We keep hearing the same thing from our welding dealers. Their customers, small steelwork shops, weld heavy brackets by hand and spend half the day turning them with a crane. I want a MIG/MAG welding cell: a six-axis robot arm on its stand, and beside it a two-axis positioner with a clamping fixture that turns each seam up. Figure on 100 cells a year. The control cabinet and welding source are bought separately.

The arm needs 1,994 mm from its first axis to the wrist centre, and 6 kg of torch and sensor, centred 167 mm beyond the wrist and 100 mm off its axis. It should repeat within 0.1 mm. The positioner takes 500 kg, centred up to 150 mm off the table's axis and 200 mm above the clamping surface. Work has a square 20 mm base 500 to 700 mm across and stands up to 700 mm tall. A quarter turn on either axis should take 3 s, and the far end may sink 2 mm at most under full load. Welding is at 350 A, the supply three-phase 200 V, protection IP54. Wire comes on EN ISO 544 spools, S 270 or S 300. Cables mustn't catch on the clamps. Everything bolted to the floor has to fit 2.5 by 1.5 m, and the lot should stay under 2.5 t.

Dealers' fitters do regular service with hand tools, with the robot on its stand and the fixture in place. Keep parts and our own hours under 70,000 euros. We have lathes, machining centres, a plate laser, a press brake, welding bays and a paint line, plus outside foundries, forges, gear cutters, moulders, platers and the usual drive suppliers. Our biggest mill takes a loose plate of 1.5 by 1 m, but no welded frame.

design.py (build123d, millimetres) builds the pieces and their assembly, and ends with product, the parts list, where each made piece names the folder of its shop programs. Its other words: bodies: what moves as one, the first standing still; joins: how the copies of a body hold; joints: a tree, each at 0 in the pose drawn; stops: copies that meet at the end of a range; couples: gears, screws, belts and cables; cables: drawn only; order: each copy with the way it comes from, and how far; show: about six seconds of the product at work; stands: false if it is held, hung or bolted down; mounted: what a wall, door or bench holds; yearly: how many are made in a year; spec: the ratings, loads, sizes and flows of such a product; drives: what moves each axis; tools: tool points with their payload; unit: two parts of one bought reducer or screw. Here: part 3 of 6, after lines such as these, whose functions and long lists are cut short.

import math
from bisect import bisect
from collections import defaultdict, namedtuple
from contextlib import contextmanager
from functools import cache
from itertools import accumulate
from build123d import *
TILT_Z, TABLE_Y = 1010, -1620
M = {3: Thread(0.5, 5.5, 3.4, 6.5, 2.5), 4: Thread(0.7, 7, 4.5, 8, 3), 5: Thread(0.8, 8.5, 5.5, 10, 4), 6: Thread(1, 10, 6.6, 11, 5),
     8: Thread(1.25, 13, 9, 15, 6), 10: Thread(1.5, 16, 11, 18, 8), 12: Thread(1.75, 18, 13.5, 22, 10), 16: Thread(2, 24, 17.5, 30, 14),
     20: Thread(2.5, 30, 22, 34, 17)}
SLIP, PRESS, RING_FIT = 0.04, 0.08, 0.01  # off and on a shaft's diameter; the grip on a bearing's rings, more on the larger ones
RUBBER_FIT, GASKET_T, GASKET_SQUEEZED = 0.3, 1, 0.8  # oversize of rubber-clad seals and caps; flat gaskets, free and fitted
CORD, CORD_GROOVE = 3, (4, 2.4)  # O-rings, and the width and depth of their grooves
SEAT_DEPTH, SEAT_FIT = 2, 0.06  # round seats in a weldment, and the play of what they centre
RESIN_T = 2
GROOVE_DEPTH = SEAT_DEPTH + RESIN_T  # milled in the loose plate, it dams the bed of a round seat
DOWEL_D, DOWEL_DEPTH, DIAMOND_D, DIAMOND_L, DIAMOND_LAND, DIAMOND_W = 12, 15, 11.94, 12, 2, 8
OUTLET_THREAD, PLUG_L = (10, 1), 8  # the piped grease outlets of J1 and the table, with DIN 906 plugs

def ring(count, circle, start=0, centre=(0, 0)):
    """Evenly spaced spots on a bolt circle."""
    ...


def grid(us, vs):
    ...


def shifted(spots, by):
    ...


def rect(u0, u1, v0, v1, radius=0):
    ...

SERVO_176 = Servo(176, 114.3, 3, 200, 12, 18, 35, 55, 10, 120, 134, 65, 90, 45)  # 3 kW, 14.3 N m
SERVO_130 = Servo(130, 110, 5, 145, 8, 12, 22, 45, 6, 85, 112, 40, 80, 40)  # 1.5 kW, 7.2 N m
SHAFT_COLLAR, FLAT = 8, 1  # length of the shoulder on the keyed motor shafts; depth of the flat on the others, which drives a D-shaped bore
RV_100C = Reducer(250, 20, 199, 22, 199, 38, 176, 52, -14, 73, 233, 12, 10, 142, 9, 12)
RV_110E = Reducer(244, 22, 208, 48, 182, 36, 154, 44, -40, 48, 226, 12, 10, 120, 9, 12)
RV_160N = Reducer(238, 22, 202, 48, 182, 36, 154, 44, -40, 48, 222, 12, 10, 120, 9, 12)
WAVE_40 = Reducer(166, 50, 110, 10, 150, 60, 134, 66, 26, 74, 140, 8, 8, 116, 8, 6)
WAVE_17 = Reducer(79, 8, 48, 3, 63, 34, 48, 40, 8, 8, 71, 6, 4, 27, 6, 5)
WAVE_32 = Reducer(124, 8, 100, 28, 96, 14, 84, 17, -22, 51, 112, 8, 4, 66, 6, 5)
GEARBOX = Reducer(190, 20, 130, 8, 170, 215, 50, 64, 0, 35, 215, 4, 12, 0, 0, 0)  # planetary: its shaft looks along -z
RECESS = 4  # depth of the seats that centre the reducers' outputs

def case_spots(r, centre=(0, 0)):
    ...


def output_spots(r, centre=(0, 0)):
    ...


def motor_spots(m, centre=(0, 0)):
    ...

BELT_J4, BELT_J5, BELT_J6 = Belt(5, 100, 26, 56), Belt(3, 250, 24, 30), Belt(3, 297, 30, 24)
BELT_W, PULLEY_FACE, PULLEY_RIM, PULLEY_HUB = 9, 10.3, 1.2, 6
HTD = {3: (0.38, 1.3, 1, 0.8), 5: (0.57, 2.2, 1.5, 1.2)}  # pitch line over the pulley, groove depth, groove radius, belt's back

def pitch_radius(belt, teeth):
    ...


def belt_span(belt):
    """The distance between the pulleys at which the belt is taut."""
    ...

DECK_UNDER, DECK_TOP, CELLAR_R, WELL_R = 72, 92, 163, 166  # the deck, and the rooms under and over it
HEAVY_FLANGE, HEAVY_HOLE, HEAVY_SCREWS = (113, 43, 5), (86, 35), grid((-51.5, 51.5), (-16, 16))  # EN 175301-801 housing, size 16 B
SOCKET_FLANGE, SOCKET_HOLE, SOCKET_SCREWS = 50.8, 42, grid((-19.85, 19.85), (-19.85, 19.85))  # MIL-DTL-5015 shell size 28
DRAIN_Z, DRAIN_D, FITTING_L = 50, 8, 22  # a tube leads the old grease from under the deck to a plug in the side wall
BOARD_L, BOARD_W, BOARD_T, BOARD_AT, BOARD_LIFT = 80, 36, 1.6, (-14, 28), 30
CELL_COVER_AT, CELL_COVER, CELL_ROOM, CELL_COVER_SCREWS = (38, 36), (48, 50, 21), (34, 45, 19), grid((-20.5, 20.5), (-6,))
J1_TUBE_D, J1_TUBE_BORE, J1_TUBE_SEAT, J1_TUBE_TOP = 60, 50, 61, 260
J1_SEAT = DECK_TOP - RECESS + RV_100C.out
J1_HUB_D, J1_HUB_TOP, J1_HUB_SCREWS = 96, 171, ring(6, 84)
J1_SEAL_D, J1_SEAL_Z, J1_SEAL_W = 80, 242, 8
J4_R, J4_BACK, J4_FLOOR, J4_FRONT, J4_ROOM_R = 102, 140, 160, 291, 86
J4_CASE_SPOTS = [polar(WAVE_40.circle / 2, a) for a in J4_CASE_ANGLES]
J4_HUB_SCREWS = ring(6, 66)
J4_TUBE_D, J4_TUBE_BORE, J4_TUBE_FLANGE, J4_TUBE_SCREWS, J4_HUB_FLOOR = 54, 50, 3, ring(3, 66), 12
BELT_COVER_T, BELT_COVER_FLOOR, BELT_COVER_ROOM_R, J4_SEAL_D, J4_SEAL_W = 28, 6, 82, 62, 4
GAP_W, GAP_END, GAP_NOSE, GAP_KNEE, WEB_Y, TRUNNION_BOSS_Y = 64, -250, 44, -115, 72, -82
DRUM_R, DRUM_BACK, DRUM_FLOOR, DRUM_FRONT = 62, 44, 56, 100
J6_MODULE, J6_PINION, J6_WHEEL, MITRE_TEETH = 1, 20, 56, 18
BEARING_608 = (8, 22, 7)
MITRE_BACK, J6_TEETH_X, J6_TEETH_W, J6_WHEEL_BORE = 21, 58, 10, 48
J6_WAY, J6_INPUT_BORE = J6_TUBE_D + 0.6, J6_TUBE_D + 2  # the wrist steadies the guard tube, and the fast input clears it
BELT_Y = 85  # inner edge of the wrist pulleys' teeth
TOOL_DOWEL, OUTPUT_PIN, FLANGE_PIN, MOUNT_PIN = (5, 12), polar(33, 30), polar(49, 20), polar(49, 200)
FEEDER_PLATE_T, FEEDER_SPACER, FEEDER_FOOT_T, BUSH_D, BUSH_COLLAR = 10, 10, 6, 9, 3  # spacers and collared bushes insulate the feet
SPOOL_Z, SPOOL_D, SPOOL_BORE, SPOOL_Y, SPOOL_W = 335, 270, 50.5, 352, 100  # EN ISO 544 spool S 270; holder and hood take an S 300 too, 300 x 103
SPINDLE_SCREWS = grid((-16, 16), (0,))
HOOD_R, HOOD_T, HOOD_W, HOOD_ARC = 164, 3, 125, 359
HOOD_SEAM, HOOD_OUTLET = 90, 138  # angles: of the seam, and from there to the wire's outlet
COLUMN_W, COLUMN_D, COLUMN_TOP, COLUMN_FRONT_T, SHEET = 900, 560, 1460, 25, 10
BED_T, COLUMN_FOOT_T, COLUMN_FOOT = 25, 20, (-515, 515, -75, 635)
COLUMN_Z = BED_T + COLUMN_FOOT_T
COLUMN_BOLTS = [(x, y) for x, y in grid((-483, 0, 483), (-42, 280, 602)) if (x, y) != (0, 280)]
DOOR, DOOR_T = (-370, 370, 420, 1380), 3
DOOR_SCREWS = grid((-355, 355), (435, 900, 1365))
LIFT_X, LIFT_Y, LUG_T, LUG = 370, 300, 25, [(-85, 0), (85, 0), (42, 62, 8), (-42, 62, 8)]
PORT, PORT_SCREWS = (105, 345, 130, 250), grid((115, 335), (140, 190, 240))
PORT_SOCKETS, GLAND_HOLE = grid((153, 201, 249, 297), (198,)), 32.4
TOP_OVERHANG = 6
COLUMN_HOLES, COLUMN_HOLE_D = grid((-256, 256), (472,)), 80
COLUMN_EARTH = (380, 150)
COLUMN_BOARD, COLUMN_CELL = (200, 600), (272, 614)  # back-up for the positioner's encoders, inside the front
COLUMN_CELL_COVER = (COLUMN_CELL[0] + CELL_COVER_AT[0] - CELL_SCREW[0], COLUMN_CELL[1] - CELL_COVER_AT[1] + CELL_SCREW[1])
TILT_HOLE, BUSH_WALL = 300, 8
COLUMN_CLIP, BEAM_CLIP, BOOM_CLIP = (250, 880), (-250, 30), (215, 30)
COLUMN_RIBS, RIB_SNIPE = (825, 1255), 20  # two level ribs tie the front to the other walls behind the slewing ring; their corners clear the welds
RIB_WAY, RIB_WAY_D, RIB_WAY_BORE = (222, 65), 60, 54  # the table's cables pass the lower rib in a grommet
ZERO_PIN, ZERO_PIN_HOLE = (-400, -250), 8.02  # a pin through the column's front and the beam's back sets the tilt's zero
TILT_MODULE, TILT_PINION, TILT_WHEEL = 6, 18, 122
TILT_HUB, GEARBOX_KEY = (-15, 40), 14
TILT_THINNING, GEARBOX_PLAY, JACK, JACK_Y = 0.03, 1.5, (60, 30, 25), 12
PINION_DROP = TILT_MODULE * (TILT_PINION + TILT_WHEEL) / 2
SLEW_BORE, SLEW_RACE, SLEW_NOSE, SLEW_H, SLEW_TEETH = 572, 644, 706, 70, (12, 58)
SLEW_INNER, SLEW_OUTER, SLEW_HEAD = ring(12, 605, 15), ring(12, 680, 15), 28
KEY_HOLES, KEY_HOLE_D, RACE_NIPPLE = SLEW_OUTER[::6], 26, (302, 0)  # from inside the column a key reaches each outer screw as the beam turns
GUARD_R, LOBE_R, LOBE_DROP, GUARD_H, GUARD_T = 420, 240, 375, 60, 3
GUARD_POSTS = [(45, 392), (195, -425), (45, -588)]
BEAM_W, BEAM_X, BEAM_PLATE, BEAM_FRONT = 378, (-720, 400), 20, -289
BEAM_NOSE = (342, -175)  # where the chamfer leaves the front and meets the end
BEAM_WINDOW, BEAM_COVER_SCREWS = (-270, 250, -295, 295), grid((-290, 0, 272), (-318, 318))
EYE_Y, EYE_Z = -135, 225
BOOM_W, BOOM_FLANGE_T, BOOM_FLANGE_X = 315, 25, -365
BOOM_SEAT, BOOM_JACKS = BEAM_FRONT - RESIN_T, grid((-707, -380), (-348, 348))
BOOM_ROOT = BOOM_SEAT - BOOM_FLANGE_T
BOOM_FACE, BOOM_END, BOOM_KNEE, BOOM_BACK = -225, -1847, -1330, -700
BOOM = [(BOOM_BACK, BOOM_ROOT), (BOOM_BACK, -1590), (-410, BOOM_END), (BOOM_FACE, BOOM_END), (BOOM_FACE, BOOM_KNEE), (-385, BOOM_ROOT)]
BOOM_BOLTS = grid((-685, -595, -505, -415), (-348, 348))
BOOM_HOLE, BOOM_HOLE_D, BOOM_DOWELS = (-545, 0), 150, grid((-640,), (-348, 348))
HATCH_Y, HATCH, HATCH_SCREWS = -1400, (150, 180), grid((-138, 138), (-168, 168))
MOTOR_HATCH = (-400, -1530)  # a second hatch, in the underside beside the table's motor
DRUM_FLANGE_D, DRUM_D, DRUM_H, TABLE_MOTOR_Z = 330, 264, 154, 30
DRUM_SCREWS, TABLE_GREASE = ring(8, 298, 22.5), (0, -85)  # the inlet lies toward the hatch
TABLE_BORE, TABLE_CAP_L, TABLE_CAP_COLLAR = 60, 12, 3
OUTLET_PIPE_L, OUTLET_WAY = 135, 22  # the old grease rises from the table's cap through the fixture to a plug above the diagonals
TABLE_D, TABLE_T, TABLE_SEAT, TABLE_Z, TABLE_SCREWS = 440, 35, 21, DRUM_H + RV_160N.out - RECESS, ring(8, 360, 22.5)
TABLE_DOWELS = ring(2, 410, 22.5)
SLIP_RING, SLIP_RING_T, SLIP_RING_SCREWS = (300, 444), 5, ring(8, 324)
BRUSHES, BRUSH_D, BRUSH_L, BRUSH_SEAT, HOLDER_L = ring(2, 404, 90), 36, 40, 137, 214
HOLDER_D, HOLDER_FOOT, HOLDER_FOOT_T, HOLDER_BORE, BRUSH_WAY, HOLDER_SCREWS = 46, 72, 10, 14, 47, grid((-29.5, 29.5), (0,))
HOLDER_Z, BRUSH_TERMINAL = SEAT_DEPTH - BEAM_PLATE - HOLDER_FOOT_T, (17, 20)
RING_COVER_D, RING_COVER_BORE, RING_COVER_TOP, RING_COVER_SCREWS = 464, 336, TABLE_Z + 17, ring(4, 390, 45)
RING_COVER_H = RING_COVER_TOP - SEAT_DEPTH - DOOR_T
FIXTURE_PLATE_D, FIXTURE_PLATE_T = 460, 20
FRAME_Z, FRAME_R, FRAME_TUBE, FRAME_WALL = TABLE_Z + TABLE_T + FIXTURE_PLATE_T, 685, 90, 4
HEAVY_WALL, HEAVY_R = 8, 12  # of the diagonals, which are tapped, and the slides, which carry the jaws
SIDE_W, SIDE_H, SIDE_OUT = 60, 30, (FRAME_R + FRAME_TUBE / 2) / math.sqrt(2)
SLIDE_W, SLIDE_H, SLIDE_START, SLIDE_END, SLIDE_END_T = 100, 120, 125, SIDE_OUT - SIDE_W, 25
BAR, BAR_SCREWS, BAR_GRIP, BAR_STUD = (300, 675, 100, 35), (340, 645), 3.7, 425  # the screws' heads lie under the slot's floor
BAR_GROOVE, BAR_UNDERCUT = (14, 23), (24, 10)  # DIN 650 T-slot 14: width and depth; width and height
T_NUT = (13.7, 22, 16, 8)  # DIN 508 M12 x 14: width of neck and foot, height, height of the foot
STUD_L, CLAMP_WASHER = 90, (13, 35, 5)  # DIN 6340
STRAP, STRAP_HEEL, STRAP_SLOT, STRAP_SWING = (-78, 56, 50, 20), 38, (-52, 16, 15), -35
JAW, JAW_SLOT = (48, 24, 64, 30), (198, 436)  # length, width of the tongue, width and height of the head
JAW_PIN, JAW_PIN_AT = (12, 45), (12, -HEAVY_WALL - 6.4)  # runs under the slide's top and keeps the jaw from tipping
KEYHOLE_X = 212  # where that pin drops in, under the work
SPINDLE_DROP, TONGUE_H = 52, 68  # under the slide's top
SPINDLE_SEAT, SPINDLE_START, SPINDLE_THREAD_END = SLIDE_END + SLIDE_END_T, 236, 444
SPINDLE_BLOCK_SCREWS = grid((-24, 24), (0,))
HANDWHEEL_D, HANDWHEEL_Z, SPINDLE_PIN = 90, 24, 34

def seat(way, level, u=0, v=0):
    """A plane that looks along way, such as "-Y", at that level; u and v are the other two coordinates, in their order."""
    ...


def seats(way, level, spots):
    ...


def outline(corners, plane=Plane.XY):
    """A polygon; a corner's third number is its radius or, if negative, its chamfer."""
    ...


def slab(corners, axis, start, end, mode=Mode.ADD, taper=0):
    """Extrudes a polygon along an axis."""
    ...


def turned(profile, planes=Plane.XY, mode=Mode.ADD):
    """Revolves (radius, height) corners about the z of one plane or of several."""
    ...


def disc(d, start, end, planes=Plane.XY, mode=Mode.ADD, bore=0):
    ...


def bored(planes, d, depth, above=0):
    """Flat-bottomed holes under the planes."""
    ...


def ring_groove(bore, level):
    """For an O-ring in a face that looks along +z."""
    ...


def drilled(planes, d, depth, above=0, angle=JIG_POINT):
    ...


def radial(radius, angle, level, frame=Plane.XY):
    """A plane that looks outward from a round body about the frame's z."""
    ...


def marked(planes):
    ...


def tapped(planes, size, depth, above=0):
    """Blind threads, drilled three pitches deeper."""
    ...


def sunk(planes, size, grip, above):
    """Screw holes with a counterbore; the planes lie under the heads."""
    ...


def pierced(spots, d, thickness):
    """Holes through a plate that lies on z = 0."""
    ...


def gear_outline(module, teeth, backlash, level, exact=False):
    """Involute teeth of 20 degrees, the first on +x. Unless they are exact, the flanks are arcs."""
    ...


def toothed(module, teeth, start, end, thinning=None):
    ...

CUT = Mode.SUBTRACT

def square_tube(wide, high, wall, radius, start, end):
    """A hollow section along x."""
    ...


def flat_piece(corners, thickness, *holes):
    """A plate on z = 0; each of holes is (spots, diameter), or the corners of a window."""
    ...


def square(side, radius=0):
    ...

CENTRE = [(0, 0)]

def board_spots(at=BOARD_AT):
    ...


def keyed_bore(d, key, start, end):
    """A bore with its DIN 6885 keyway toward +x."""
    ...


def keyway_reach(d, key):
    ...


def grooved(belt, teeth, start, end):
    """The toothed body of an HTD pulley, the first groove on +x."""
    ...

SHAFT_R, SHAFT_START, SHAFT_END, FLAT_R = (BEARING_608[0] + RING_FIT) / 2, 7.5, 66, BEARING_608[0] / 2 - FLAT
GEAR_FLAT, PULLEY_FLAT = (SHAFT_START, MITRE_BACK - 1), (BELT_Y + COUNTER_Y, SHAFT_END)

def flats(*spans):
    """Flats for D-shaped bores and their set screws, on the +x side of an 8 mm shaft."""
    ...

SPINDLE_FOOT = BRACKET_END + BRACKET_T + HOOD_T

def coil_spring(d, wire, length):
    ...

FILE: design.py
def make_hood_back():
    return flat_piece(2 * HOOD_R, HOOD_T, (SPINDLE_SCREWS, M[6].clear))


def rolled(radius, thickness, width, angle):
    """A strip rolled about z, from +x on."""
    with BuildPart() as strip:
        revolve(outline(rect(radius - thickness, radius, 0, width), Plane.XZ), Axis.Z, angle)
    return strip.part


OUTLET_Z = SPOOL_Y + SPOOL_W / 2 - SPINDLE_FOOT


def hood_outlet(radius):
    return radial(radius, HOOD_OUTLET, OUTLET_Z)


def make_hood_band():
    with BuildPart() as band:
        add(rolled(HOOD_R, HOOD_T, HOOD_W, HOOD_ARC))
        bored(hood_outlet(HOOD_R + 1), GLAND_HOLE, 8)
    return band.part


# ================================================================ Positioner
def make_bed_plate():
    """Four M24 anchors, which belong to the floor, hold it from inside the column."""
    x0, x1, y0, y1 = COLUMN_FOOT
    return flat_piece(rect(x0 - 15, x1 + 15, y0 - 15, y1 + 15, 10), BED_T, (COLUMN_BOLTS, 20), (grid((-350, 350), (120, 440)), 26))


def make_column_foot():
    return flat_piece(rect(*COLUMN_FOOT, 10), COLUMN_FOOT_T, (COLUMN_BOLTS, M[20].clear), rect(-400, 400, 70, 500, 40))


PINION_AT = (0, TILT_Z - PINION_DROP)
SLEW_SPOTS = [(u, TILT_Z + v) for u, v in SLEW_INNER]
POST_SPOTS = [(side * u, TILT_Z + v) for side in (1, -1) for u, v in GUARD_POSTS]
GEARBOX_SPOTS = case_spots(GEARBOX, PINION_AT)
TILT_AT = (0, TILT_Z)

INNER_SEAT, OUTER_SEAT = (SLEW_BORE - 12, SLEW_RACE + SEAT_FIT), (SLEW_RACE - 12, SLEW_NOSE + SEAT_FIT)  # the outer walls centre the rings
COLUMN_FITTINGS = {3: board_spots(COLUMN_BOARD) + shifted([(u, -v) for u, v in CELL_COVER_SCREWS], COLUMN_CELL_COVER), 4: [COLUMN_CELL], 6: [COLUMN_CLIP]}


def bed_groove(plane, bore, d):
    disc(d + 2 * RESIN_T, -GROOVE_DEPTH, 0, plane, CUT, bore)


def round_bed(bore, d, *holes):
    """A seat of resin with its centring rim, on the floor of its groove."""
    with BuildPart() as bed:
        turned([(bore / 2, 0), (d / 2 + RESIN_T, 0), (d / 2 + RESIN_T, GROOVE_DEPTH), (d / 2, GROOVE_DEPTH, -0.5), (d / 2, RESIN_T), (bore / 2, RESIN_T)])
        for spots, size in holes:
            pierced(spots, size, RESIN_T)
    return bed.part


def make_column_bed():
    """Cast under a ring master that is set off from the gearbox's face and slot."""
    return round_bed(*INNER_SEAT, (SLEW_INNER, M[12].clear), ([RACE_NIPPLE], 6))


def column_wall():
    return rect(-COLUMN_W / 2, COLUMN_W / 2, COLUMN_Z, COLUMN_TOP - SHEET)


def make_column_front():
    """z = 0 is its inner face. The groove for the slewing ring's bed and the gearbox's slot are milled before welding."""
    with BuildPart() as front:
        add(flat_piece(column_wall(), COLUMN_FRONT_T, ([TILT_AT], TILT_HOLE), (COLUMN_HOLES, COLUMN_HOLE_D), (SLEW_SPOTS, M[12].clear), (GEARBOX_SPOTS, 12),
                       (shifted(KEY_HOLES, TILT_AT), KEY_HOLE_D), (POST_SPOTS + shifted([RACE_NIPPLE], TILT_AT), 6), (shifted([ZERO_PIN], TILT_AT), ZERO_PIN_HOLE)))
        with BuildSketch(), Locations(PINION_AT):
            SlotCenterToCenter(GEARBOX_PLAY, GEARBOX.pilot_d + SEAT_FIT, rotation=90)
        extrude(amount=COLUMN_FRONT_T, mode=CUT)
        bed_groove(seat("+Z", COLUMN_FRONT_T, *TILT_AT), *INNER_SEAT)
        for size, spots in COLUMN_FITTINGS.items():
            tapped(seats("-Z", 0, spots), size, size + 4)
    return front.part


def make_jack_block():
    wide, deep, thick = JACK
    return flat_piece(rect(-wide / 2, wide / 2, 0, deep), thick, ([(0, JACK_Y)], 12))


def make_column_back():
    x0, x1, z0, z1 = DOOR
    return flat_piece(column_wall(), SHEET, rect(x0 + 30, x1 - 30, z0 + 30, z1 - 30, 30), (DOOR_SCREWS, 6))


def make_column_door():
    return flat_piece(rect(*DOOR, 10), DOOR_T, (DOOR_SCREWS, M[6].clear))


def column_flank():
    return rect(COLUMN_FRONT_T, COLUMN_D - SHEET, COLUMN_Z, COLUMN_TOP - SHEET)


def make_column_left():
    return flat_piece(column_flank(), SHEET)


def make_column_right():
    y0, y1, z0, z1 = PORT
    return flat_piece(column_flank(), SHEET, rect(y0 + 22, y1 - 22, z0 + 22, z1 - 12, 15), (PORT_SCREWS, 6), ([COLUMN_EARTH], 5))


def make_column_rib():
    inner = COLUMN_W / 2 - SHEET
    return flat_piece(rect(-inner, inner, COLUMN_FRONT_T, COLUMN_D - SHEET, -RIB_SNIPE), SHEET, ([RIB_WAY], RIB_WAY_D))


def make_port_plate():
    return flat_piece(rect(*PORT, 6), DOOR_T, (PORT_SCREWS, M[6].clear), (PORT_SOCKETS, GLAND_HOLE))


def make_column_top():
    return flat_piece(rect(-COLUMN_W / 2 - TOP_OVERHANG, COLUMN_W / 2 + TOP_OVERHANG, -TOP_OVERHANG, COLUMN_D + TOP_OVERHANG), SHEET)


def make_lifting_lug():
    return flat_piece(LUG, LUG_T, ([(0, 30)], 26))


def make_tilt_pinion():
    low, high = SLEW_TEETH
    with BuildPart() as pinion:
        turned([(0, TILT_HUB[0]), (42, TILT_HUB[0], -1), (42, low), (0, low)])
        toothed(TILT_MODULE, TILT_PINION, low, high, TILT_THINNING)
        disc(66, TILT_HUB[1], high, mode=CUT)
        keyed_bore(GEARBOX.out_d, GEARBOX_KEY, *TILT_HUB)
    return pinion.part


GUARD_WAIST = (GUARD_R ** 2 - LOBE_R ** 2 + LOBE_DROP ** 2) / (2 * LOBE_DROP)  # how far under the axis its two rounds meet
GUARD_ARC = (-round(math.degrees(math.asin(GUARD_WAIST / GUARD_R)), 1), 89.93)
LOBE_ARC = (-89.88, math.degrees(math.asin((LOBE_DROP - GUARD_WAIST) / LOBE_R)))


def make_guard_face():
    with BuildPart() as face:
        with BuildSketch():
            Circle(GUARD_R)
            with Locations((0, -LOBE_DROP)):
                Circle(LOBE_R)
            Circle(SLEW_NOSE / 2 + 3, mode=CUT)
            add(outline(rect(-500, 0.5, -700, 500)), mode=CUT)
        extrude(amount=GUARD_T)
        pierced(GUARD_POSTS, M[6].clear, GUARD_T)
    return face.part


def make_guard_rim():
    return rolled(GUARD_R, GUARD_T, GUARD_H, GUARD_ARC[1] - GUARD_ARC[0])


def make_guard_lobe():
    return rolled(LOBE_R, GUARD_T, GUARD_H, LOBE_ARC[1] - LOBE_ARC[0])


BEAM_INNER = (-SLEW_H - BEAM_PLATE, BEAM_FRONT + BEAM_PLATE)
BEAM = [(BEAM_X[0], BEAM_INNER[0]), (BEAM_X[0], BEAM_INNER[1]), (BEAM_NOSE[0], BEAM_INNER[1]), (BEAM_X[1], BEAM_NOSE[1]), (BEAM_X[1], BEAM_INNER[0])]


def wall_outline(shape, k, half, start=0, end=0):
    """The plate that stands on side k of a box's outline, set back from its corners."""
    return rect(start, math.dist(shape[k], shape[k + 1]) - end, SHEET - half, half - SHEET)


def make_beam_back():
    with BuildPart() as back:
        add(flat_piece(rect(*BEAM_X, -BEAM_W, BEAM_W), BEAM_PLATE, (CENTRE, TILT_HOLE), (SLEW_OUTER, 12), ([BEAM_CLIP], 6), ([ZERO_PIN], ZERO_PIN_HOLE)))
        bed_groove(seat("-Z", 0), *OUTER_SEAT)
    return back.part


def make_beam_bed():
    """Cast under a ring master; it is the datum of beam and boom."""
    return round_bed(*OUTER_SEAT, (SLEW_OUTER, M[12].clear))


def make_beam_front():
    return flat_piece(rect(BEAM_X[0], BEAM_NOSE[0], -BEAM_W, BEAM_W), BEAM_PLATE, rect(*BEAM_WINDOW, 40), ([BOOM_HOLE], BOOM_HOLE_D), (BOOM_BOLTS, 16),
                      (BOOM_DOWELS, 11.98), (BEAM_COVER_SCREWS, 6))


def make_beam_cover():
    return flat_piece(rect(-308, 290, -336, 336, 10), DOOR_T, (BEAM_COVER_SCREWS, M[6].clear))


def make_beam_side():
    return flat_piece(BEAM, SHEET)


def make_beam_heel():
    return flat_piece(wall_outline(BEAM, 0, BEAM_W), SHEET)


def make_beam_chamfer():
    return flat_piece(wall_outline(BEAM, 2, BEAM_W, 0, 1), SHEET)


def make_beam_end():
    eye = EYE_Y - BEAM_NOSE[1]
    return flat_piece(wall_outline(BEAM, 3, BEAM_W, 5), BEAM_PLATE, (grid((eye,), (-EYE_Z, EYE_Z)), 16), ([(eye, 0)], 10))


BOOM_JOINT = rect(BEAM_X[0], BOOM_FLANGE_X, -BEAM_W, BEAM_W, 10)


def make_boom_flange():
    return flat_piece(BOOM_JOINT, BOOM_FLANGE_T, ([BOOM_HOLE], BOOM_HOLE_D), (BOOM_BOLTS, M[16].clear), (BOOM_DOWELS, 12.02), (BOOM_JACKS, 8))


def make_boom_bed():
    """Cast on the beam against the boom's own waxed flange, which four jack screws hold so that the table's axis meets the tilt's squarely."""
    return flat_piece(BOOM_JOINT, RESIN_T, ([BOOM_HOLE], BOOM_HOLE_D + 1), (BOOM_BOLTS, M[16].clear), (BOOM_DOWELS, M[12].clear))


def make_boom_side():
    return flat_piece(BOOM, SHEET)


def hatchway(u, v):
    """The opening under a hatch, and the holes for its screws."""
    return rect(u - HATCH[0] + 25, u + HATCH[0] - 25, v - HATCH[1] + 25, v + HATCH[1] - 25, 20), (shifted(HATCH_SCREWS, (u, v)), 6)


def make_boom_underside():
    return flat_piece(BOOM, SHEET, *hatchway(*MOTOR_HATCH))


def make_boom_back():
    return flat_piece(wall_outline(BOOM, 0, BOOM_W, 0, 5), SHEET, *hatchway(BOOM_ROOT - HATCH_Y, 0))


def make_boom_hatch():
    return flat_piece(rect(-HATCH[0], HATCH[0], -HATCH[1], HATCH[1], 8), DOOR_T, (HATCH_SCREWS, M[6].clear))


def make_boom_slope():
    return flat_piece(wall_outline(BOOM, 1, BOOM_W, 5, 4), SHEET)


def make_boom_end():
    return flat_piece(wall_outline(BOOM, 2, BOOM_W, 4, BEAM_PLATE), SHEET)


HOLDER_SPOTS = [(u + du, v + dv) for u, v in BRUSHES for du, dv in HOLDER_SCREWS]
DRUM_AT, DRUM_SEAT, DRUM_WAY = (TABLE_Y - BOOM_END, 0), DRUM_FLANGE_D + SEAT_FIT, 210


def make_boom_face():
    holes = ((CENTRE, DRUM_WAY), (BRUSHES, BRUSH_WAY), (DRUM_SCREWS, 12), ([*HOLDER_SPOTS, *RING_COVER_SCREWS, BOOM_CLIP], 6))
    with BuildPart() as face:
        add(flat_piece(wall_outline(BOOM, 3, BOOM_W), BEAM_PLATE, *((shifted(spots, DRUM_AT), d) for spots, d in holes)))
        bed_groove(seat("-Z", 0, *DRUM_AT), 0, DRUM_SEAT)
    return face.part


def make_drum_bed():
    """Cast under a turned master."""
    return round_bed(DRUM_WAY, DRUM_SEAT, (DRUM_SCREWS, M[12].clear))


def make_boom_front():
    return flat_piece(wall_outline(BOOM, 4, BOOM_W, 2), SHEET)


TABLE_MARK, COVER_MARK = radial(TABLE_D / 2, 90, 25), radial(RING_COVER_D / 2, 90, RING_COVER_H - 6)


def make_table():
    with BuildPart() as table:
        turned([(TABLE_BORE / 2, RECESS, -1), (RV_160N.out_d / 2, RECESS), (RV_160N.out_d / 2, 0, -1), (TABLE_D / 2, 0, -1), (TABLE_D / 2, TABLE_T, -2), (73, TABLE_T, -1),
                (73, TABLE_SEAT), (TABLE_BORE / 2, TABLE_SEAT, -1)])
        pierced(output_spots(RV_160N), M[12].clear, TABLE_SEAT)
        pierced(TABLE_SCREWS, 12, TABLE_T)
        drilled(seats("+Z", TABLE_T, TABLE_DOWELS), 11.98, DOWEL_DEPTH + 2)
        tapped(seats("-Z", 0, SLIP_RING_SCREWS), 6, 14)
        marked(TABLE_MARK)
    return table.part


def make_table_cap():
    """Pressed into the table down to its collar, on z = 0; it takes the outlet pipe."""
    radius = (TABLE_BORE + PRESS) / 2
    with BuildPart() as cap:
        turned([(0, -TABLE_CAP_L), (radius, -TABLE_CAP_L, -1), (radius, 0), (radius + 3, 0), (radius + 3, TABLE_CAP_COLLAR, -0.5), (0, TABLE_CAP_COLLAR)])
        disc(OUTLET_THREAD[0], -TABLE_CAP_L, TABLE_CAP_COLLAR, mode=CUT)
    return cap.part


def make_slip_ring():
    return flat_piece(SLIP_RING[1], SLIP_RING_T, (CENTRE, SLIP_RING[0]), (SLIP_RING_SCREWS, M[6].clear))


def make_ring_cover_foot():
    return flat_piece(RING_COVER_D, DOOR_T, (CENTRE, RING_COVER_BORE), (BRUSHES, BRUSH_WAY), (RING_COVER_SCREWS, M[6].clear))


def make_ring_cover_band():
    with BuildPart() as band:
        add(rolled(RING_COVER_D / 2, DOOR_T, RING_COVER_H, 360))
        marked(COVER_MARK)
    return band.part


def make_brush_holder():
    """Of insulating laminate, so that the weld current takes the lead and not the bearings."""
    with BuildPart() as holder:
        turned([(HOLDER_BORE / 2, 0), (HOLDER_FOOT / 2, 0, -0.5), (HOLDER_FOOT / 2, HOLDER_FOOT_T, -0.5), (HOLDER_D / 2, HOLDER_FOOT_T), (HOLDER_D / 2, HOLDER_L, -1),
                (BRUSH_D / 2, HOLDER_L), (BRUSH_D / 2, BRUSH_SEAT), (HOLDER_BORE / 2, BRUSH_SEAT)])
        pierced(HOLDER_SCREWS, M[6].clear, HOLDER_FOOT_T)
    return holder.part


BRUSH_Z = TABLE_Z - SLIP_RING_T - BRUSH_L
SPRING_D, SPRING_WIRE, SPRING_FREE, SPRING_L = 32, 2.5, 56, BRUSH_Z - HOLDER_Z - BRUSH_SEAT


def make_brush_spring():
    return coil_spring(SPRING_D, SPRING_WIRE, SPRING_L)


# ================================================================ Fixture
def make_fixture_plate():
    return flat_piece(FIXTURE_PLATE_D, FIXTURE_PLATE_T, (TABLE_SCREWS, M[12].clear), (TABLE_DOWELS, 12.02), (CENTRE, OUTLET_WAY))


def frame_diagonal(start):
    with BuildPart() as tube:
        square_tube(FRAME_TUBE, FRAME_TUBE, HEAVY_WALL, HEAVY_R, start, FRAME_R)
        spots = [(side * x, 0) for x in BAR_SCREWS for side in (1, -1) if side * x > start]
        bored(seats("+Z", FRAME_TUBE / 2, spots), 8, HEAVY_WALL)
        if start < 0:
            bored(seat("+Z", FRAME_TUBE / 2), OUTLET_WAY, FRAME_TUBE)
    return tube.part


def make_long_diagonal():
    return frame_diagonal(-FRAME_R)


def make_short_diagonal():
    return frame_diagonal(FRAME_TUBE / 2)


SIDE_L = (FRAME_R - FRAME_TUBE / 2) * math.sqrt(2) - SIDE_W  # along its middle


def make_frame_side():
    half, out = SIDE_L / 2, SIDE_W / 2
    with BuildPart() as tube:
        square_tube(SIDE_W, SIDE_H, FRAME_WALL, 2 * FRAME_WALL, -half - out, half + out)
        slab([(-half - out, out), (out - half, -out), (half - out, -out), (half + out, out)], "Z", -SIDE_H, SIDE_H, Mode.INTERSECT)
    return tube.part


def jaw_slot():
    return rect(*JAW_SLOT, -JAW[1] / 2 - 0.3, JAW[1] / 2 + 0.3, 4.5)


def keyhole():
    d, long = JAW_PIN
    return rect(KEYHOLE_X - d / 2 - 2, KEYHOLE_X + d / 2 + 2, -long / 2 - 2, long / 2 + 2, 4.5)


def make_slide_tube():
    with BuildPart() as tube:
        square_tube(SLIDE_W, SLIDE_H, HEAVY_WALL, HEAVY_R, SLIDE_START, SLIDE_END)
        slab(jaw_slot(), "Z", 0, SLIDE_H, CUT)
        slab(keyhole(), "Z", 0, SLIDE_H, CUT)
    return tube.part


def make_slide_end():
    return flat_piece(rect(-SLIDE_W / 2, SLIDE_W / 2, SPINDLE_DROP + SIDE_H - SLIDE_H, SPINDLE_DROP, 6), SLIDE_END_T, (CENTRE, M[16].clear), (SPINDLE_BLOCK_SCREWS, 5))


def make_rest_bar():
    start, end, wide, high = BAR
    with BuildPart() as bar:
        slab(rect(start, end, -wide / 2, wide / 2), "Z", 0, high)
        slab(rect(start, end, -BAR_GROOVE[0] / 2, BAR_GROOVE[0] / 2), "Z", high - BAR_GROOVE[1], high, CUT)
        slab(rect(start, end, -BAR_UNDERCUT[0] / 2, BAR_UNDERCUT[0] / 2), "Z", high - BAR_GROOVE[1], high - BAR_GROOVE[1] + BAR_UNDERCUT[1], CUT)
        sunk(seats("+Z", BAR_GRIP, grid(BAR_SCREWS, (0,))), 8, BAR_GRIP, high)
    return bar.part


def make_strap():
    """With its nut eased, it slides back or swings off the work, and its stud runs along the T-slot."""
    (toe, heel, wide, thick), (start, end, slot) = STRAP, STRAP_SLOT
    with BuildPart() as strap:
        with BuildSketch():
            add(outline(rect(toe, heel, -wide / 2, wide / 2, -10)))
            with Locations(((start + end) / 2, 0)):
                SlotOverall(end - start, slot, mode=CUT)
        extrude(amount=thick)
        pierced([(STRAP_HEEL, 0)], 12, thick)
    return strap.part


def tongue():
    return rect(0, JAW[0], -JAW[1] / 2, JAW[1] / 2, 5)


def make_jaw():
    long, _, wide, high = JAW
    with BuildPart() as jaw:
        slab(rect(0, long, -wide / 2, wide / 2), "Z", 0, high)
        slab(tongue(), "Z", 0, -TONGUE_H)
        bored(seat("+X", long, 0, -SPINDLE_DROP), 16, long)
        bored(seat("+Y", JAW[1] / 2, *JAW_PIN_AT), JAW_PIN[0] - 0.02, JAW[1])
    return jaw.part


def make_spindle():
    """Along z, from the outer face of the slide's end."""
    start = SPINDLE_START - SPINDLE_SEAT
    with BuildPart() as spindle:
        turned([(0, start), (8, start, -1.5), (8, 0.1), (12, 0.1, -0.5), (12, 6, -0.5), (5.98, 6), (5.98, 46, -0.5), (0, 46)])
        bored(seat("+X", 7, 0, SPINDLE_PIN), 3.98, 14)
    return spindle.part


def make_spindle_block():
    with BuildPart() as block:
        turned([(13, 0), (32, 0, -0.5), (32, 16, -1), (6.02, 16, -0.5), (6.02, 6.1), (13, 6.1)])
        pierced(SPINDLE_BLOCK_SCREWS, M[5].clear, 16)
    return block.part


# ================================================================ Bought parts
def hexagon(across_flats):
    return ring(6, across_flats / math.cos(math.pi / 6))


@cache
def make_screw(size=6, length=20):
    """ISO 4762; the head's underside is z = 0."""
    t, tip = M[size], min(0.12 * size, 0.6)
    with BuildPart() as screw:
        turned([(0, -length), (size / 2, -length, -tip), (size / 2, 0), (t.head / 2, 0), (t.head / 2, size, -0.1 * size), (0, size)])
        slab(hexagon(t.key), "Z", 0.45 * size, size, CUT)
    return screw.part


@cache
def make_button_screw(length=12):
    """ISO 7380 M6."""
    with BuildPart() as screw:
        turned([(0, -length), (3, -length, -0.6), (3, 0), (5.25, 0), (5.25, 0.5), (4.75, 1.3), (2.2, 3.3), (0, 3.3)])
        slab(hexagon(4), "Z", 1.2, 3.3, CUT)
    return screw.part


@cache
def make_set_screw(size=3, length=4):
    """ISO 4026."""
    with BuildPart() as screw:
        turned([(0, -length), (size / 2, -length, -0.7 * M[size].pitch), (size / 2, 0), (0, 0)])
        slab(hexagon(size / 2), "Z", -size / 2, 0, CUT)
    return screw.part


@cache
def make_sleeve(bore=8, d=12, length=20):
    """Washers, spacers, plugs, and with no bore, dowels."""
    with BuildPart() as sleeve:
        turned([(bore / 2, 0), (d / 2, 0, -min(0.08 * d, 0.3 * length, 0.15 * (d - bore), 1)), (d / 2, length, -min(0.08 * d, 0.3 * length, 0.15 * (d - bore), 1)), (bore / 2, length)])
    return sleeve.part


def make_diamond_pin():
    """Its shank is pressed in under z = 0, and its two lands lie on y."""
    radius, land, half = DIAMOND_D / 2, DIAMOND_LAND / 2, DIAMOND_W / 2
    edge = math.sqrt(radius ** 2 - land ** 2)
    with BuildPart() as pin:
        turned([(0, -DOWEL_DEPTH), (DOWEL_D / 2, -DOWEL_DEPTH, -1), (DOWEL_D / 2, 0), (radius, 0), (radius, DIAMOND_L - 3), (radius - 1, DIAMOND_L), (0, DIAMOND_L)])
        for side in (-1, 1):
            relief = [(land, DOWEL_D), (land, edge), (half, 0), (land, -edge), (land, -DOWEL_D), (DOWEL_D, -DOWEL_D), (DOWEL_D, DOWEL_D)]
            slab([(side * x, y) for x, y in relief], "Z", 0, DIAMOND_L, CUT)
    return pin.part


def make_t_nut():
    """Its shoulders are z = 0, and the slot runs along x."""
    neck, foot, high, low = T_NUT
    with BuildPart() as nut:
        slab(square(foot), "Z", -low, 0)
        slab(rect(-foot / 2, foot / 2, -neck / 2, neck / 2), "Z", 0, high - low)
        disc(12, -low, high, mode=CUT)
    return nut.part


def make_clamp_stud():
    with BuildPart() as stud:
        turned([(0, -STUD_L), (6, -STUD_L, -0.6), (6, 0, -0.6), (0, 0)])
    return stud.part


def make_clamp_nut():
    """ISO 4032 M12."""
    with BuildPart() as nut:
        slab(hexagon(18), "Z", 0, 10.8)
        disc(12, 0, 10.8, mode=CUT)
    return nut.part


def make_earth_brush():
    d, long = BRUSH_TERMINAL
    with BuildPart() as brush:
        disc(BRUSH_D - 0.2, 0, BRUSH_L)
        disc(d, -long, 0)
    return brush.part


def make_outlet_plug():
    with BuildPart() as plug:
        turned([(0, -PLUG_L), (OUTLET_THREAD[0] / 2, -PLUG_L, -0.6), (OUTLET_THREAD[0] / 2, 0), (0, 0)])
        slab(hexagon(5), "Z", -4, 0, CUT)
    return plug.part


FITTING_STUB, FITTING_BORE = 5, 6


def fitting_body(length):
    """A hexagon on a threaded stub, which points to -z."""
    turned([(0, -FITTING_STUB), (OUTLET_THREAD[0] / 2, -FITTING_STUB, -0.6), (OUTLET_THREAD[0] / 2, 0), (0, 0)])
    slab(hexagon(14), "Z", 0, length)


def make_drain_union():
    with BuildPart() as union:
        fitting_body(FITTING_L)
        disc(FITTING_BORE, -FITTING_STUB, FITTING_L, mode=CUT)
        bored(seat("+Z", FITTING_L), DRAIN_D, 14)
    return union.part


def make_drain_elbow():
    """Its tube leaves along +y."""
    drop = DECK_UNDER - DRAIN_Z
    mouth = seat("+Y", FITTING_L, 0, drop)
    with BuildPart() as elbow:
        fitting_body(drop + 8)
        disc(13, -FITTING_L, 0, mouth)
        disc(FITTING_BORE, -FITTING_STUB, drop + 4, mode=CUT)
        bored(mouth, FITTING_BORE - 1, FITTING_L)
        bored(mouth, DRAIN_D, 14)
    return elbow.part


def make_outlet_pipe():
    with BuildPart() as pipe:
        fitting_body(OUTLET_PIPE_L)
        disc(FITTING_BORE, -FITTING_STUB, OUTLET_PIPE_L, mode=CUT)
        bored(seat("+Z", OUTLET_PIPE_L), OUTLET_THREAD[0], PLUG_L + 2)
    return pipe.part


@cache
def make_bearing_ring(size=BEARING_608, outer=True):
    """One ring of a sealed ball bearing."""
    bore, d, width = size
    gap = 0.05 * outer
    middle, race = (bore / 2 + share * (d - bore) / 2 for share in (0.32, 0.7))
    land, low, high = middle + 5 * gap, 0.3 * width - gap, 0.7 * width + gap
    balls = [] if size == BEARING_608 else [(land, high), (race + gap, high), (race + gap, low), (land, low)]
    between = [(land, width), *balls, (land, 0)]
    with BuildPart() as bearing:
        turned([*between, (d / 2, 0, -0.3), (d / 2, width, -0.3)] if outer else [*between, (bore / 2, 0), (bore / 2, width)])
    return bearing.part


@cache
def make_o_ring(bore=200):
    with BuildPart() as o_ring:
        Torus((bore + CORD) / 2, CORD / 2)
    return o_ring.part


def lip_seal(shaft, bore):
    with BuildPart() as seal:
        lip, outer = shaft / 2 - 0.4, (bore + RUBBER_FIT) / 2
        turned([(outer, 0), (outer, J1_SEAL_W), (lip + 2, J1_SEAL_W), (lip, 2.5), (lip, 1.5), (lip + 3, 1), (lip + 4, 6), (outer - 2, 6), (outer - 2, 0)])
    return seal.part


def make_j1_seal():
    return lip_seal(J1_TUBE_D, J1_SEAL_D)


def make_ring_cover_seal():
    return lip_seal(TABLE_D, RING_COVER_D - 2 * DOOR_T)


def make_guard_seal():
    """It turns with the slewing ring, and its lip runs on the guard's face, z = 0."""
    r, high = (SLEW_NOSE - RUBBER_FIT) / 2, SLEW_H - GUARD_H - GUARD_T
    with BuildPart() as seal:
        turned([(r, 1), (r, high), (r + 6, high), (r + 6, 4.5), (r + 11, 0), (r + 9, 0), (r + 4, 4), (r + 4, 1)])
    return seal.part


def make_j4_seal():
    with BuildPart() as seal:
        lip, outer = J4_TUBE_D / 2 - 0.4, (J4_SEAL_D + RUBBER_FIT) / 2
        turned([(outer, 0), (outer, J4_SEAL_W), (lip + 1.5, J4_SEAL_W), (lip, 1.5), (lip, 0.5), (lip + 1.5, 0)])
    return seal.part


def make_collared_bush(size=6, hole=BUSH_D, length=FEEDER_FOOT_T):
    """Its collar lies on z = 0."""
    bore, shank, collar = size / 2 + 0.2, hole / 2 - 0.1, size + 2
    with BuildPart() as bush:
        turned([(bore, -length), (shank, -length), (shank, 0), (collar, 0), (collar, BUSH_COLLAR), (bore, BUSH_COLLAR)])
    return bush.part


def flange_ring_bore(m):
    return round(m.pilot + 6)


def rotor_sizes(m):
    """Radii of the shaft in its bearings and of the magnets."""
    return m.shaft / 2 + 0.02 * m.flange, 0.25 * m.flange


def plug_size(m):
    return {176: 42, 130: 34, 60: 16, 40: 8}[m.flange]


@cache
def make_servo_stator(m=SERVO_130):
    """The shaft looks along +z from the flange's face; the plugs lie toward +x."""
    journal, magnets = rotor_sizes(m)
    large = m.flange > 100
    corner = (m.flange / math.sqrt(2) - m.circle / 2 + M[m.screw].head / 2 + 1) * math.sqrt(2) if large else 0.1 * m.flange
    with BuildPart() as stator:
        slab(square(m.flange, -0.07 * m.flange if large else -2), "Z", 0, -m.plate)
        slab(square(m.flange - large, -corner), "Z", -m.plate, -m.stator)
        turned([(0, 0), ((m.pilot - SLIP) / 2, 0), ((m.pilot - SLIP) / 2, m.pilot_l, -0.5), (0, m.pilot_l)])
        if large:
            plug = plug_size(m)
            disc(plug, 0, m.flange / 2 + plug, seat("+X", 0, 0, plug / 2 + 4 - m.stator))
            ring_groove(flange_ring_bore(m), 0)
        turned([(0, 10), (m.shaft / 2 + 3.1, 10), (m.shaft / 2 + 3.1, -2), (journal + 3.05, -2), (journal + 3.05, -m.plate - 4), (magnets + 0.5, -m.plate - 4), (magnets + 0.5, 8 - m.stator),
                (journal + 0.05, 8 - m.stator), (journal + 0.05, -m.stator), (0, -m.stator)], mode=CUT)
        bored(seats("+Z", 0, motor_spots(m)), M[m.screw].clear if large else m.screw, m.plate)
    return stator.part


@cache
def make_servo_rotor(m=SERVO_130):
    journal, magnets = rotor_sizes(m)
    r, collar, tail = m.shaft / 2 - 0.005, SHAFT_COLLAR if m.key else m.pilot_l, -m.stator - m.brake
    with BuildPart() as rotor:
        turned([(0, m.shaft_l), (r, m.shaft_l, -0.5), (r, collar), (r + 3, collar), (r + 3, -2.05), (journal + 3, -2.05), (journal + 3, -m.plate - 4.05), (magnets, -m.plate - 4.05),
                (magnets, 8.05 - m.stator), (journal, 8.05 - m.stator), (journal, -m.stator - 4), (0.36 * m.brake_d, -m.stator - 4), (0.36 * m.brake_d, -m.stator - 8),
                (r, -m.stator - 8), (r, tail - 8), (0.25 * m.cap_d, tail - 8), (0.25 * m.cap_d, tail - 10), (0, tail - 10)])
        if m.key:
            slab(rect(0, keyway_reach(m.shaft, m.key) - 0.3, 0.01 - m.key / 2, m.key / 2 - 0.01), "Z", collar + 2, m.shaft_l - 3)
            tapped(seat("+Z", m.shaft_l), 6, 16)
        else:
            slab(rect(m.shaft / 2 - FLAT, m.shaft, -m.shaft, m.shaft), "Z", collar + 2, m.shaft_l, CUT)
    return rotor.part


@cache
def make_servo_brake(m=SERVO_130):
    with BuildPart() as brake:
        slab(square(m.brake_d, -0.25 * m.brake_d if m.key else -0.1 * m.brake_d), "Z", -m.stator, -m.stator - m.brake)
        disc(0.72 * m.brake_d + 2, -m.stator - 8.3, -m.stator, mode=CUT)
        disc(m.shaft + 2, -m.stator - m.brake, -m.stator, mode=CUT)
        if not m.key:
            plug = plug_size(m)
            slab(rect(0, m.brake_d / 2 + 0.7 * plug, -plug, plug), "Z", -m.stator - 10 - plug, -m.stator - 10)
            disc(m.shaft + 2, -m.stator - m.brake, -m.stator, mode=CUT)
    return brake.part


@cache
def make_servo_encoder(m=SERVO_130):
    top = -m.stator - m.brake
    with BuildPart() as encoder:
        if m.key:
            turned([(0, top), (m.cap_d / 2 + 4, top), (m.cap_d / 2, top - m.cap, 6), (0, top - m.cap)])
            disc(22, 0, m.cap_d / 2 + 26, seat("+X", 0, 0, top - m.cap / 2))
        else:
            slab(square(m.cap_d, -0.2 * m.cap_d), "Z", top, top - m.cap, taper=4)
        disc(0.5 * m.cap_d + 4, top - 14, top, mode=CUT)
    return encoder.part


def carrier_profile(r, gap):
    """The outside of a reducer's output, with the rib of its main bearing."""
    rib = (r.back + 6, r.nose - 8) if r.back < 0 else (r.back + 4, r.nose - 12)
    radius = r.out_d / 2 - SLIP / 2 + gap
    return [(radius, r.back - gap), (radius, rib[0] - gap), (radius + 4, rib[0] - gap), (radius + 4, rib[1] + gap), (radius, rib[1] + gap)], radius


def o_ring_bore(r):
    return r.pilot_d - 5


def face_ring_bore(r):
    """The O-ring in a cycloidal reducer's output face lies inside its screws."""
    return r.out_circle - 42


@cache
def make_reducer_case(r=RV_110E):
    inside, radius = carrier_profile(r, 0.05)
    pilot, nose, bore = (r.pilot_d - SLIP) / 2, (r.nose_d - SLIP) / 2, r.bore / 2 + 0.05
    with BuildPart() as case:
        turned([(bore, -r.pilot), (pilot, -r.pilot, -0.8), (pilot, 0), (r.flange_d / 2, 0), (r.flange_d / 2, r.flange, -0.5), (nose, r.flange), (nose, r.nose, -0.8),
                (radius, r.nose), *inside[::-1], (bore, r.back - 0.05)])
        if r is WAVE_40:
            tapped(seats("-Z", 0, J4_CASE_SPOTS), r.screw, 16)
        else:
            bored(seats("+Z", r.flange, case_spots(r)), M[r.screw].clear, r.flange)
        if r.pilot_d > 150:
            disc(r.pilot_d, -12, -8, mode=CUT, bore=o_ring_bore(r))
    return case.part


def output_depth(r):
    return {12: 24, 6: 11, 5: 10}[r.out_screw]

@cache
def make_reducer_output(r=RV_110E):
    outside, radius = carrier_profile(r, 0)
    with BuildPart() as output:
        turned([(r.bore / 2 + 0.05, r.back), *outside, (radius, r.out, -0.5), (r.bore / 2 + 0.05, r.out)])
        tapped(seats("+Z", r.out, output_spots(r)), r.out_screw, output_depth(r))
        if r.pilot_d > 150:
            ring_groove(face_ring_bore(r), r.out)
        if r is RV_100C:  # leads the old grease to the drain
            bored(seat("+Z", r.out), face_ring_bore(r) - 4, 2)
        if r is WAVE_32:
            drilled(seat("+Z", r.out, *OUTPUT_PIN), TOOL_DOWEL[0] + 0.02, TOOL_DOWEL[1] / 2 + 1)
    return output.part


@cache
def make_input_gear(r=RV_110E, m=SERVO_176, reach=80):
    """The pinion that comes with a cycloidal reducer, on its motor's shaft; reach: from the motor's flange to the reducer's."""
    with BuildPart() as gear:
        turned([(0, SHAFT_COLLAR), (m.shaft / 2 + 8, SHAFT_COLLAR, -0.5), (m.shaft / 2 + 8, min(m.shaft_l + 6, reach - r.pilot - 1)),
                (r.bore / 2 - 0.5, min(m.shaft_l + 6, reach - r.pilot - 1)), (r.bore / 2 - 0.5, reach + r.nose, -1), (0, reach + r.nose)])
        keyed_bore(m.shaft, m.key, SHAFT_COLLAR, m.shaft_l + 1)
        sunk(seat("+Z", m.shaft_l + 16), 6, 15, reach)
    return gear.part


def make_j1_input():
    top = J1_SEAT - J1_HUB_TOP
    with BuildPart() as hub:
        turned([(31, top), ((J1_HUB_D - SLIP) / 2, top, -0.5), ((J1_HUB_D - SLIP) / 2, -RV_100C.pilot - 0.05), (RV_100C.bore / 2, -RV_100C.pilot - 0.05), (RV_100C.bore / 2, 30), (31, 30)])
        bored(seats("-Z", top, J1_HUB_SCREWS), 6, 9)
    return hub.part


def make_j4_input():
    with BuildPart() as hub:
        turned(rect(J4_TUBE_D / 2 + 1, (WAVE_40.bore - SLIP) / 2, J4_BACK - J4_FLOOR, WAVE_40.out - 2))
        tapped(seats("-Z", J4_BACK - J4_FLOOR, J4_HUB_SCREWS), 3, 8)
    return hub.part


WAVE_17_BACK = WEB_Y + WAVE_17.flange


def make_j5_input():
    end = WAVE_17_BACK - BELT_Y - PULLEY_L
    with BuildPart() as shaft:
        turned([(0, end), (3.995, end, -0.5), (3.995, WAVE_17_BACK - BELT_Y), (6, WAVE_17_BACK - BELT_Y), (6, -WAVE_17.pilot - 0.05),
                (WAVE_17.bore / 2, -WAVE_17.pilot - 0.05), (WAVE_17.bore / 2, 28), (0, 28)])
        flats((end, end + PULLEY_L))
    return shaft.part


def make_j6_input():
    start, shoulder = J6_TEETH_X - DRUM_FRONT, J6_TEETH_X + J6_TEETH_W - DRUM_FRONT
    with BuildPart() as hub:
        turned([(J6_INPUT_BORE / 2, start, -0.3), ((J6_WHEEL_BORE + PRESS) / 2, start, -0.5), ((J6_WHEEL_BORE + PRESS) / 2, shoulder), (WAVE_32.bore / 2, shoulder),
                (WAVE_32.bore / 2, WAVE_32.out - 2), (J6_INPUT_BORE / 2, WAVE_32.out - 2, -0.5)])
    return hub.part


PULLEY_L = PULLEY_HUB + 2 * PULLEY_RIM + PULLEY_FACE


def d_bore(d, start, end, flat_end):
    """A bore with a flat on +x, from its start to flat_end."""
    with BuildPart(mode=Mode.PRIVATE) as bore:
        disc(d, start, end)
        slab(rect(d / 2 - FLAT + 0.01, d, -d, d), "Z", start, flat_end, CUT)
    add(bore.part, mode=CUT)


@cache
def make_pulley(belt=BELT_J5, teeth=30, bore=8, flanged=True):
    """The hub's end is z = 0; its flat and its set screw lie on +x. One pulley of each pair has no flanges, so that the belt slides on."""
    rim = PULLEY_RIM if flanged else 0
    with BuildPart() as pulley:
        disc(bore + 9, 0, PULLEY_HUB)
        for z in (PULLEY_HUB, PULLEY_L - PULLEY_RIM) * flanged:
            disc(2 * pitch_radius(belt, teeth) + 4, z, z + PULLEY_RIM)
        grooved(belt, teeth, PULLEY_HUB + rim, PULLEY_L - rim)
        d_bore(bore, 0, PULLEY_L, PULLEY_L)
        bored(seat("+X", bore / 2 + 5, 0, PULLEY_HUB / 2), 3, 7)
    return pulley.part


def belt_geometry(belt):
    r1, r2, span = pitch_radius(belt, belt.driven), pitch_radius(belt, belt.motor), belt_span(belt)
    lean = math.asin((r1 - r2) / span)
    return r1, r2, span, lean, span * math.cos(lean)


def belt_phases(belt):
    """Where a groove of the driven pulley and of the motor's lies, from the line that runs to the motor."""
    _, r2, _, lean, run = belt_geometry(belt)
    return 90 - math.degrees(lean), 90 - math.degrees(lean + (-run % belt.pitch) / r2)


def make_belt(belt=BELT_J5):
    """Round the driven pulley at the origin and the motor's on +x."""
    r1, r2, span, a, run = belt_geometry(belt)
    line, depth, radius, back = HTD[belt.pitch]

    def point(s, h):  # s along the loop, h outside the pitch line
        s %= belt.pitch * belt.teeth
        if s < run:
            return (r1 + h) * math.sin(a) + s * math.cos(a), (r1 + h) * math.cos(a) - s * math.sin(a)
        if (s := s - run) < r2 * (math.pi - 2 * a):
            return span + (r2 + h) * math.sin(a + s / r2), (r2 + h) * math.cos(a + s / r2)
        if (s := s - r2 * (math.pi - 2 * a)) < run:
            return span + (r2 + h) * math.sin(a) - s * math.cos(a), -(r2 + h) * math.cos(a) - s * math.sin(a)
        return (r1 + h) * math.sin(a - (s - run) / r1), -(r1 + h) * math.cos(a - (s - run) / r1)

    tooth = [(-0.9 * radius, -line), (-0.45 * radius, 0.25 - line - depth), (0.45 * radius, 0.25 - line - depth), (0.9 * radius, -line)]
    top1, top2 = point(0, back), point(run, back)
    with BuildPart() as loop:
        with BuildSketch():
            with BuildLine():
                Line(top1, top2)
                ThreePointArc(top2, (span + r2 + back, 0), (top2[0], -top2[1]))
                Line((top2[0], -top2[1]), (top1[0], -top1[1]))
                ThreePointArc((top1[0], -top1[1]), (-r1 - back, 0), top1)
            make_face()
            Polygon(*[point(k * belt.pitch + u, h) for k in range(belt.teeth) for u, h in tooth], align=None, mode=CUT)
        extrude(amount=BELT_W / 2, both=True)
    return loop.part


MITRE_SCREW = 15.5


@cache
def make_mitre_gear():
    """The apex is the origin and the hub lies on +z; the first tooth and the set screw lie on +x."""
    radius, slant = J6_MODULE * MITRE_TEETH / 2, math.sqrt(0.5)
    inner = 1 - 4 / (radius / slant)
    on_cone = lambda rise, side=0, k=1: Vector(k * (radius + rise * slant), k * side, k * (radius - rise * slant))
    flank = [(-1.4, 0.85), (-0.5, 0.83), (0, 0.72), (0.5, 0.53), (0.95, 0.28)]  # height over the pitch cone, half the thickness
    ends = [Wire.make_polygon([on_cone(h, w, k) for h, w in flank] + [on_cone(h, -w, k) for h, w in flank[::-1]]) for k in (1, inner)]
    root, toe = on_cone(-1.25), on_cone(-1.25, 0, inner)
    with BuildPart() as gear:
        turned([(0, toe.Z), (toe.X, toe.Z), (root.X, root.Z), (7.5, root.Z + 0.6), (7.5, MITRE_BACK - 1), (6, MITRE_BACK - 1), (6, MITRE_BACK), (0, MITRE_BACK)])
        d_bore(2 * SHAFT_R, 0, MITRE_BACK, GEAR_FLAT[1] - 0.5)
        with PolarLocations(0, MITRE_TEETH):
            add(Solid.make_loft(ends, ruled=True))
        bored(seat("+X", 8, 0, MITRE_SCREW), 3, 6)
    return gear.part


def make_slew_inner():
    with BuildPart() as inner:
        race = SLEW_RACE / 2
        turned([(SLEW_BORE / 2, -SEAT_DEPTH, -1), (race, -SEAT_DEPTH, -0.5), (race, 30), (race + 5, 30), (race + 5, 46), (race, 46), (race, SLEW_TEETH[1]),
                (SLEW_BORE / 2, SLEW_TEETH[1], -1)])
        tapped(seats("-Z", -SEAT_DEPTH, SLEW_INNER), 12, 24)
        bored(seat("-Z", -SEAT_DEPTH, *RACE_NIPPLE), 5, 43)  # the grease's way to the race
        bored(seat("+X", race + 5, 0, 38), 4, race + 5 - RACE_NIPPLE[0])
    return inner.part


def make_slew_outer():
    low, high = SLEW_TEETH
    with BuildPart() as outer:
        add(Rot(0, 0, -90 + 180 / TILT_WHEEL) * Solid.extrude(gear_outline(TILT_MODULE, TILT_WHEEL, TILT_THINNING, low, True), (0, 0, high - low)))
        turned([(0, high), (SLEW_NOSE / 2, high), (SLEW_NOSE / 2, SLEW_H + SEAT_DEPTH, -0.5), (0, SLEW_H + SEAT_DEPTH)])
        disc(SLEW_RACE + 0.1, low, SLEW_H + SEAT_DEPTH, mode=CUT)
        disc(SLEW_RACE + 10.1, 29.95, 46.05, mode=CUT)
        sunk(seats("-Z", SLEW_HEAD, SLEW_OUTER), 12, SLEW_H, SLEW_HEAD)
    return outer.part


GEARBOX_MOTOR_SPOTS = ring(4, SERVO_176.circle)


def make_gearbox_case():
    g = GEARBOX
    with BuildPart() as case:
        slab(square(g.flange_d, -10), "Z", 0, g.flange)
        disc(g.pilot_d, -g.pilot, 0)
        disc(g.nose_d, g.flange, g.nose - 25)
        slab(ring(4, SERVO_176.flange * math.sqrt(2)), "Z", g.nose - 25, g.nose)
        turned([(0, -g.pilot), (30.05, -g.pilot), (30.05, 4), (60.05, 4), (60.05, 120.05), (40.05, 120.05), (40.05, 150), (28, 150), (28, g.nose - 5), (SERVO_176.pilot / 2, g.nose - 5),
                (SERVO_176.pilot / 2, g.nose), (0, g.nose)], mode=CUT)
        pierced(case_spots(g), M[12].clear, g.flange)
        bored(seats("+Z", g.nose, GEARBOX_MOTOR_SPOTS), 12, 25)
    return case.part


def make_gearbox_output():
    r = GEARBOX.out_d / 2 - 0.005
    with BuildPart() as output:
        turned([(0, -GEARBOX.out), (r, -GEARBOX.out, -1), (r, -10), (30, -10), (30, 4.05), (60, 4.05), (60, 120), (0, 120)])
        slab(rect(0, keyway_reach(GEARBOX.out_d, GEARBOX_KEY) - 0.3, 0.01 - GEARBOX_KEY / 2, GEARBOX_KEY / 2 - 0.01), "Z", 3 - GEARBOX.out, -12)
        tapped(seat("-Z", -GEARBOX.out), 12, 28)
    return output.part


def make_gearbox_input():
    """From the motor's flange along its shaft."""
    with BuildPart() as sun:
        turned([(0, SHAFT_COLLAR), (27, SHAFT_COLLAR), (27, GEARBOX.nose - 149.95), (40, GEARBOX.nose - 149.95), (40, GEARBOX.nose - 120.5), (0, GEARBOX.nose - 120.5)])
        keyed_bore(SERVO_176.shaft, SERVO_176.key, SHAFT_COLLAR, SERVO_176.shaft_l + 1)
    return sun.part


@cache
def make_stud_fitting(size=6, length=6, body=7, high=12):
    """A grease nipple, small socket or earth stud: a hexagon on a threaded stub."""
    with BuildPart() as fitting:
        turned([(0, -length), (size / 2, -length, -0.1 * size), (size / 2, 0), (0, 0)])
        slab(hexagon(body), "Z", 0, 0.35 * high)
        turned([(0, 0.35 * high), (0.42 * body, 0.35 * high), (0.42 * body, high, -0.08 * body), (0, high)])
    return fitting.part


def make_standoff(size=3, length=BOARD_LIFT, body=5.5):
    with BuildPart() as standoff:
        turned([(0, -size - 2), (size / 2, -size - 2, -0.1 * size), (size / 2, 0), (0, 0)])
        slab(hexagon(body), "Z", 0, length)
        bored(seat("+Z", length), size, 2 * size)
    return standoff.part


def make_main_socket():
    with BuildPart() as socket:
        slab(square(SOCKET_FLANGE, 4), "Z", 0, 3)
        turned([(0, -16), (SOCKET_HOLE / 2 - 0.5, -16, -1), (SOCKET_HOLE / 2 - 0.5, 3), (22.2, 3), (22.2, 22, -1), (19, 22), (19, 8), (0, 8)])
        slab(rect(-1.5, 1.5, 17, 20), "Z", 8, 20)  # the key that clocks its plug
        pierced(SOCKET_SCREWS, 3.7, 3)
    return socket.part


def make_motor_socket():
    (long, wide, thick), (hole_l, hole_w) = HEAVY_FLANGE, HEAVY_HOLE
    box = lambda more, radius: rect(-hole_l / 2 - more, hole_l / 2 + more, -hole_w / 2 - more, hole_w / 2 + more, radius)
    with BuildPart() as socket:
        slab(rect(-long / 2, long / 2, -wide / 2, wide / 2, 4), "Z", 0, thick)
        slab(box(4, 5), "Z", thick, 29)
        slab(box(-1, 2), "Z", 0, -16)
        slab(box(1, 3), "Z", 12, 29, CUT)
        slab(rect(hole_l / 2 - 3, hole_l / 2 + 2, 6, 10), "Z", 12, 26)  # the key that clocks its plug
        pierced(HEAVY_SCREWS, M[4].clear, thick)
    return socket.part


def make_battery():
    with BuildPart() as battery:
        slab(rect(-9, 9, -6, 36, 3), "Z", 0, 2)
        slab(rect(-9, 9, 6, 36, 2), "Z", 2, 18)
        pierced(CENTRE, M[4].clear, 2)
    return battery.part


HARNESS_D = 28
WELD_CABLE_D, GAS_HOSE_D = 14, 8
WELD_CLIP_D = WELD_CABLE_D + GAS_HOSE_D  # it holds both, side by side


def clip_eye(d):
    """From a clip's screw: across, and over its seat."""
    return -30, d / 2 + 8


CLIP_EYE = clip_eye(HARNESS_D)


def make_clip(d=HARNESS_D):
    across_, high = clip_eye(d)
    with BuildPart() as clip:
        disc(d + 5, -7, 7, seat("+Y", 0, across_, high))
        slab([(8, 0), (8, 2), (-8, 2), (across_ + d / 4 + 1, 9), (across_ + d / 4, 7), (-9, 0)], "Y", -6, 6)
        disc(d, -8, 8, seat("+Y", 0, across_, high), CUT)
        pierced(CENTRE, M[6].clear, 2)
    return clip.part
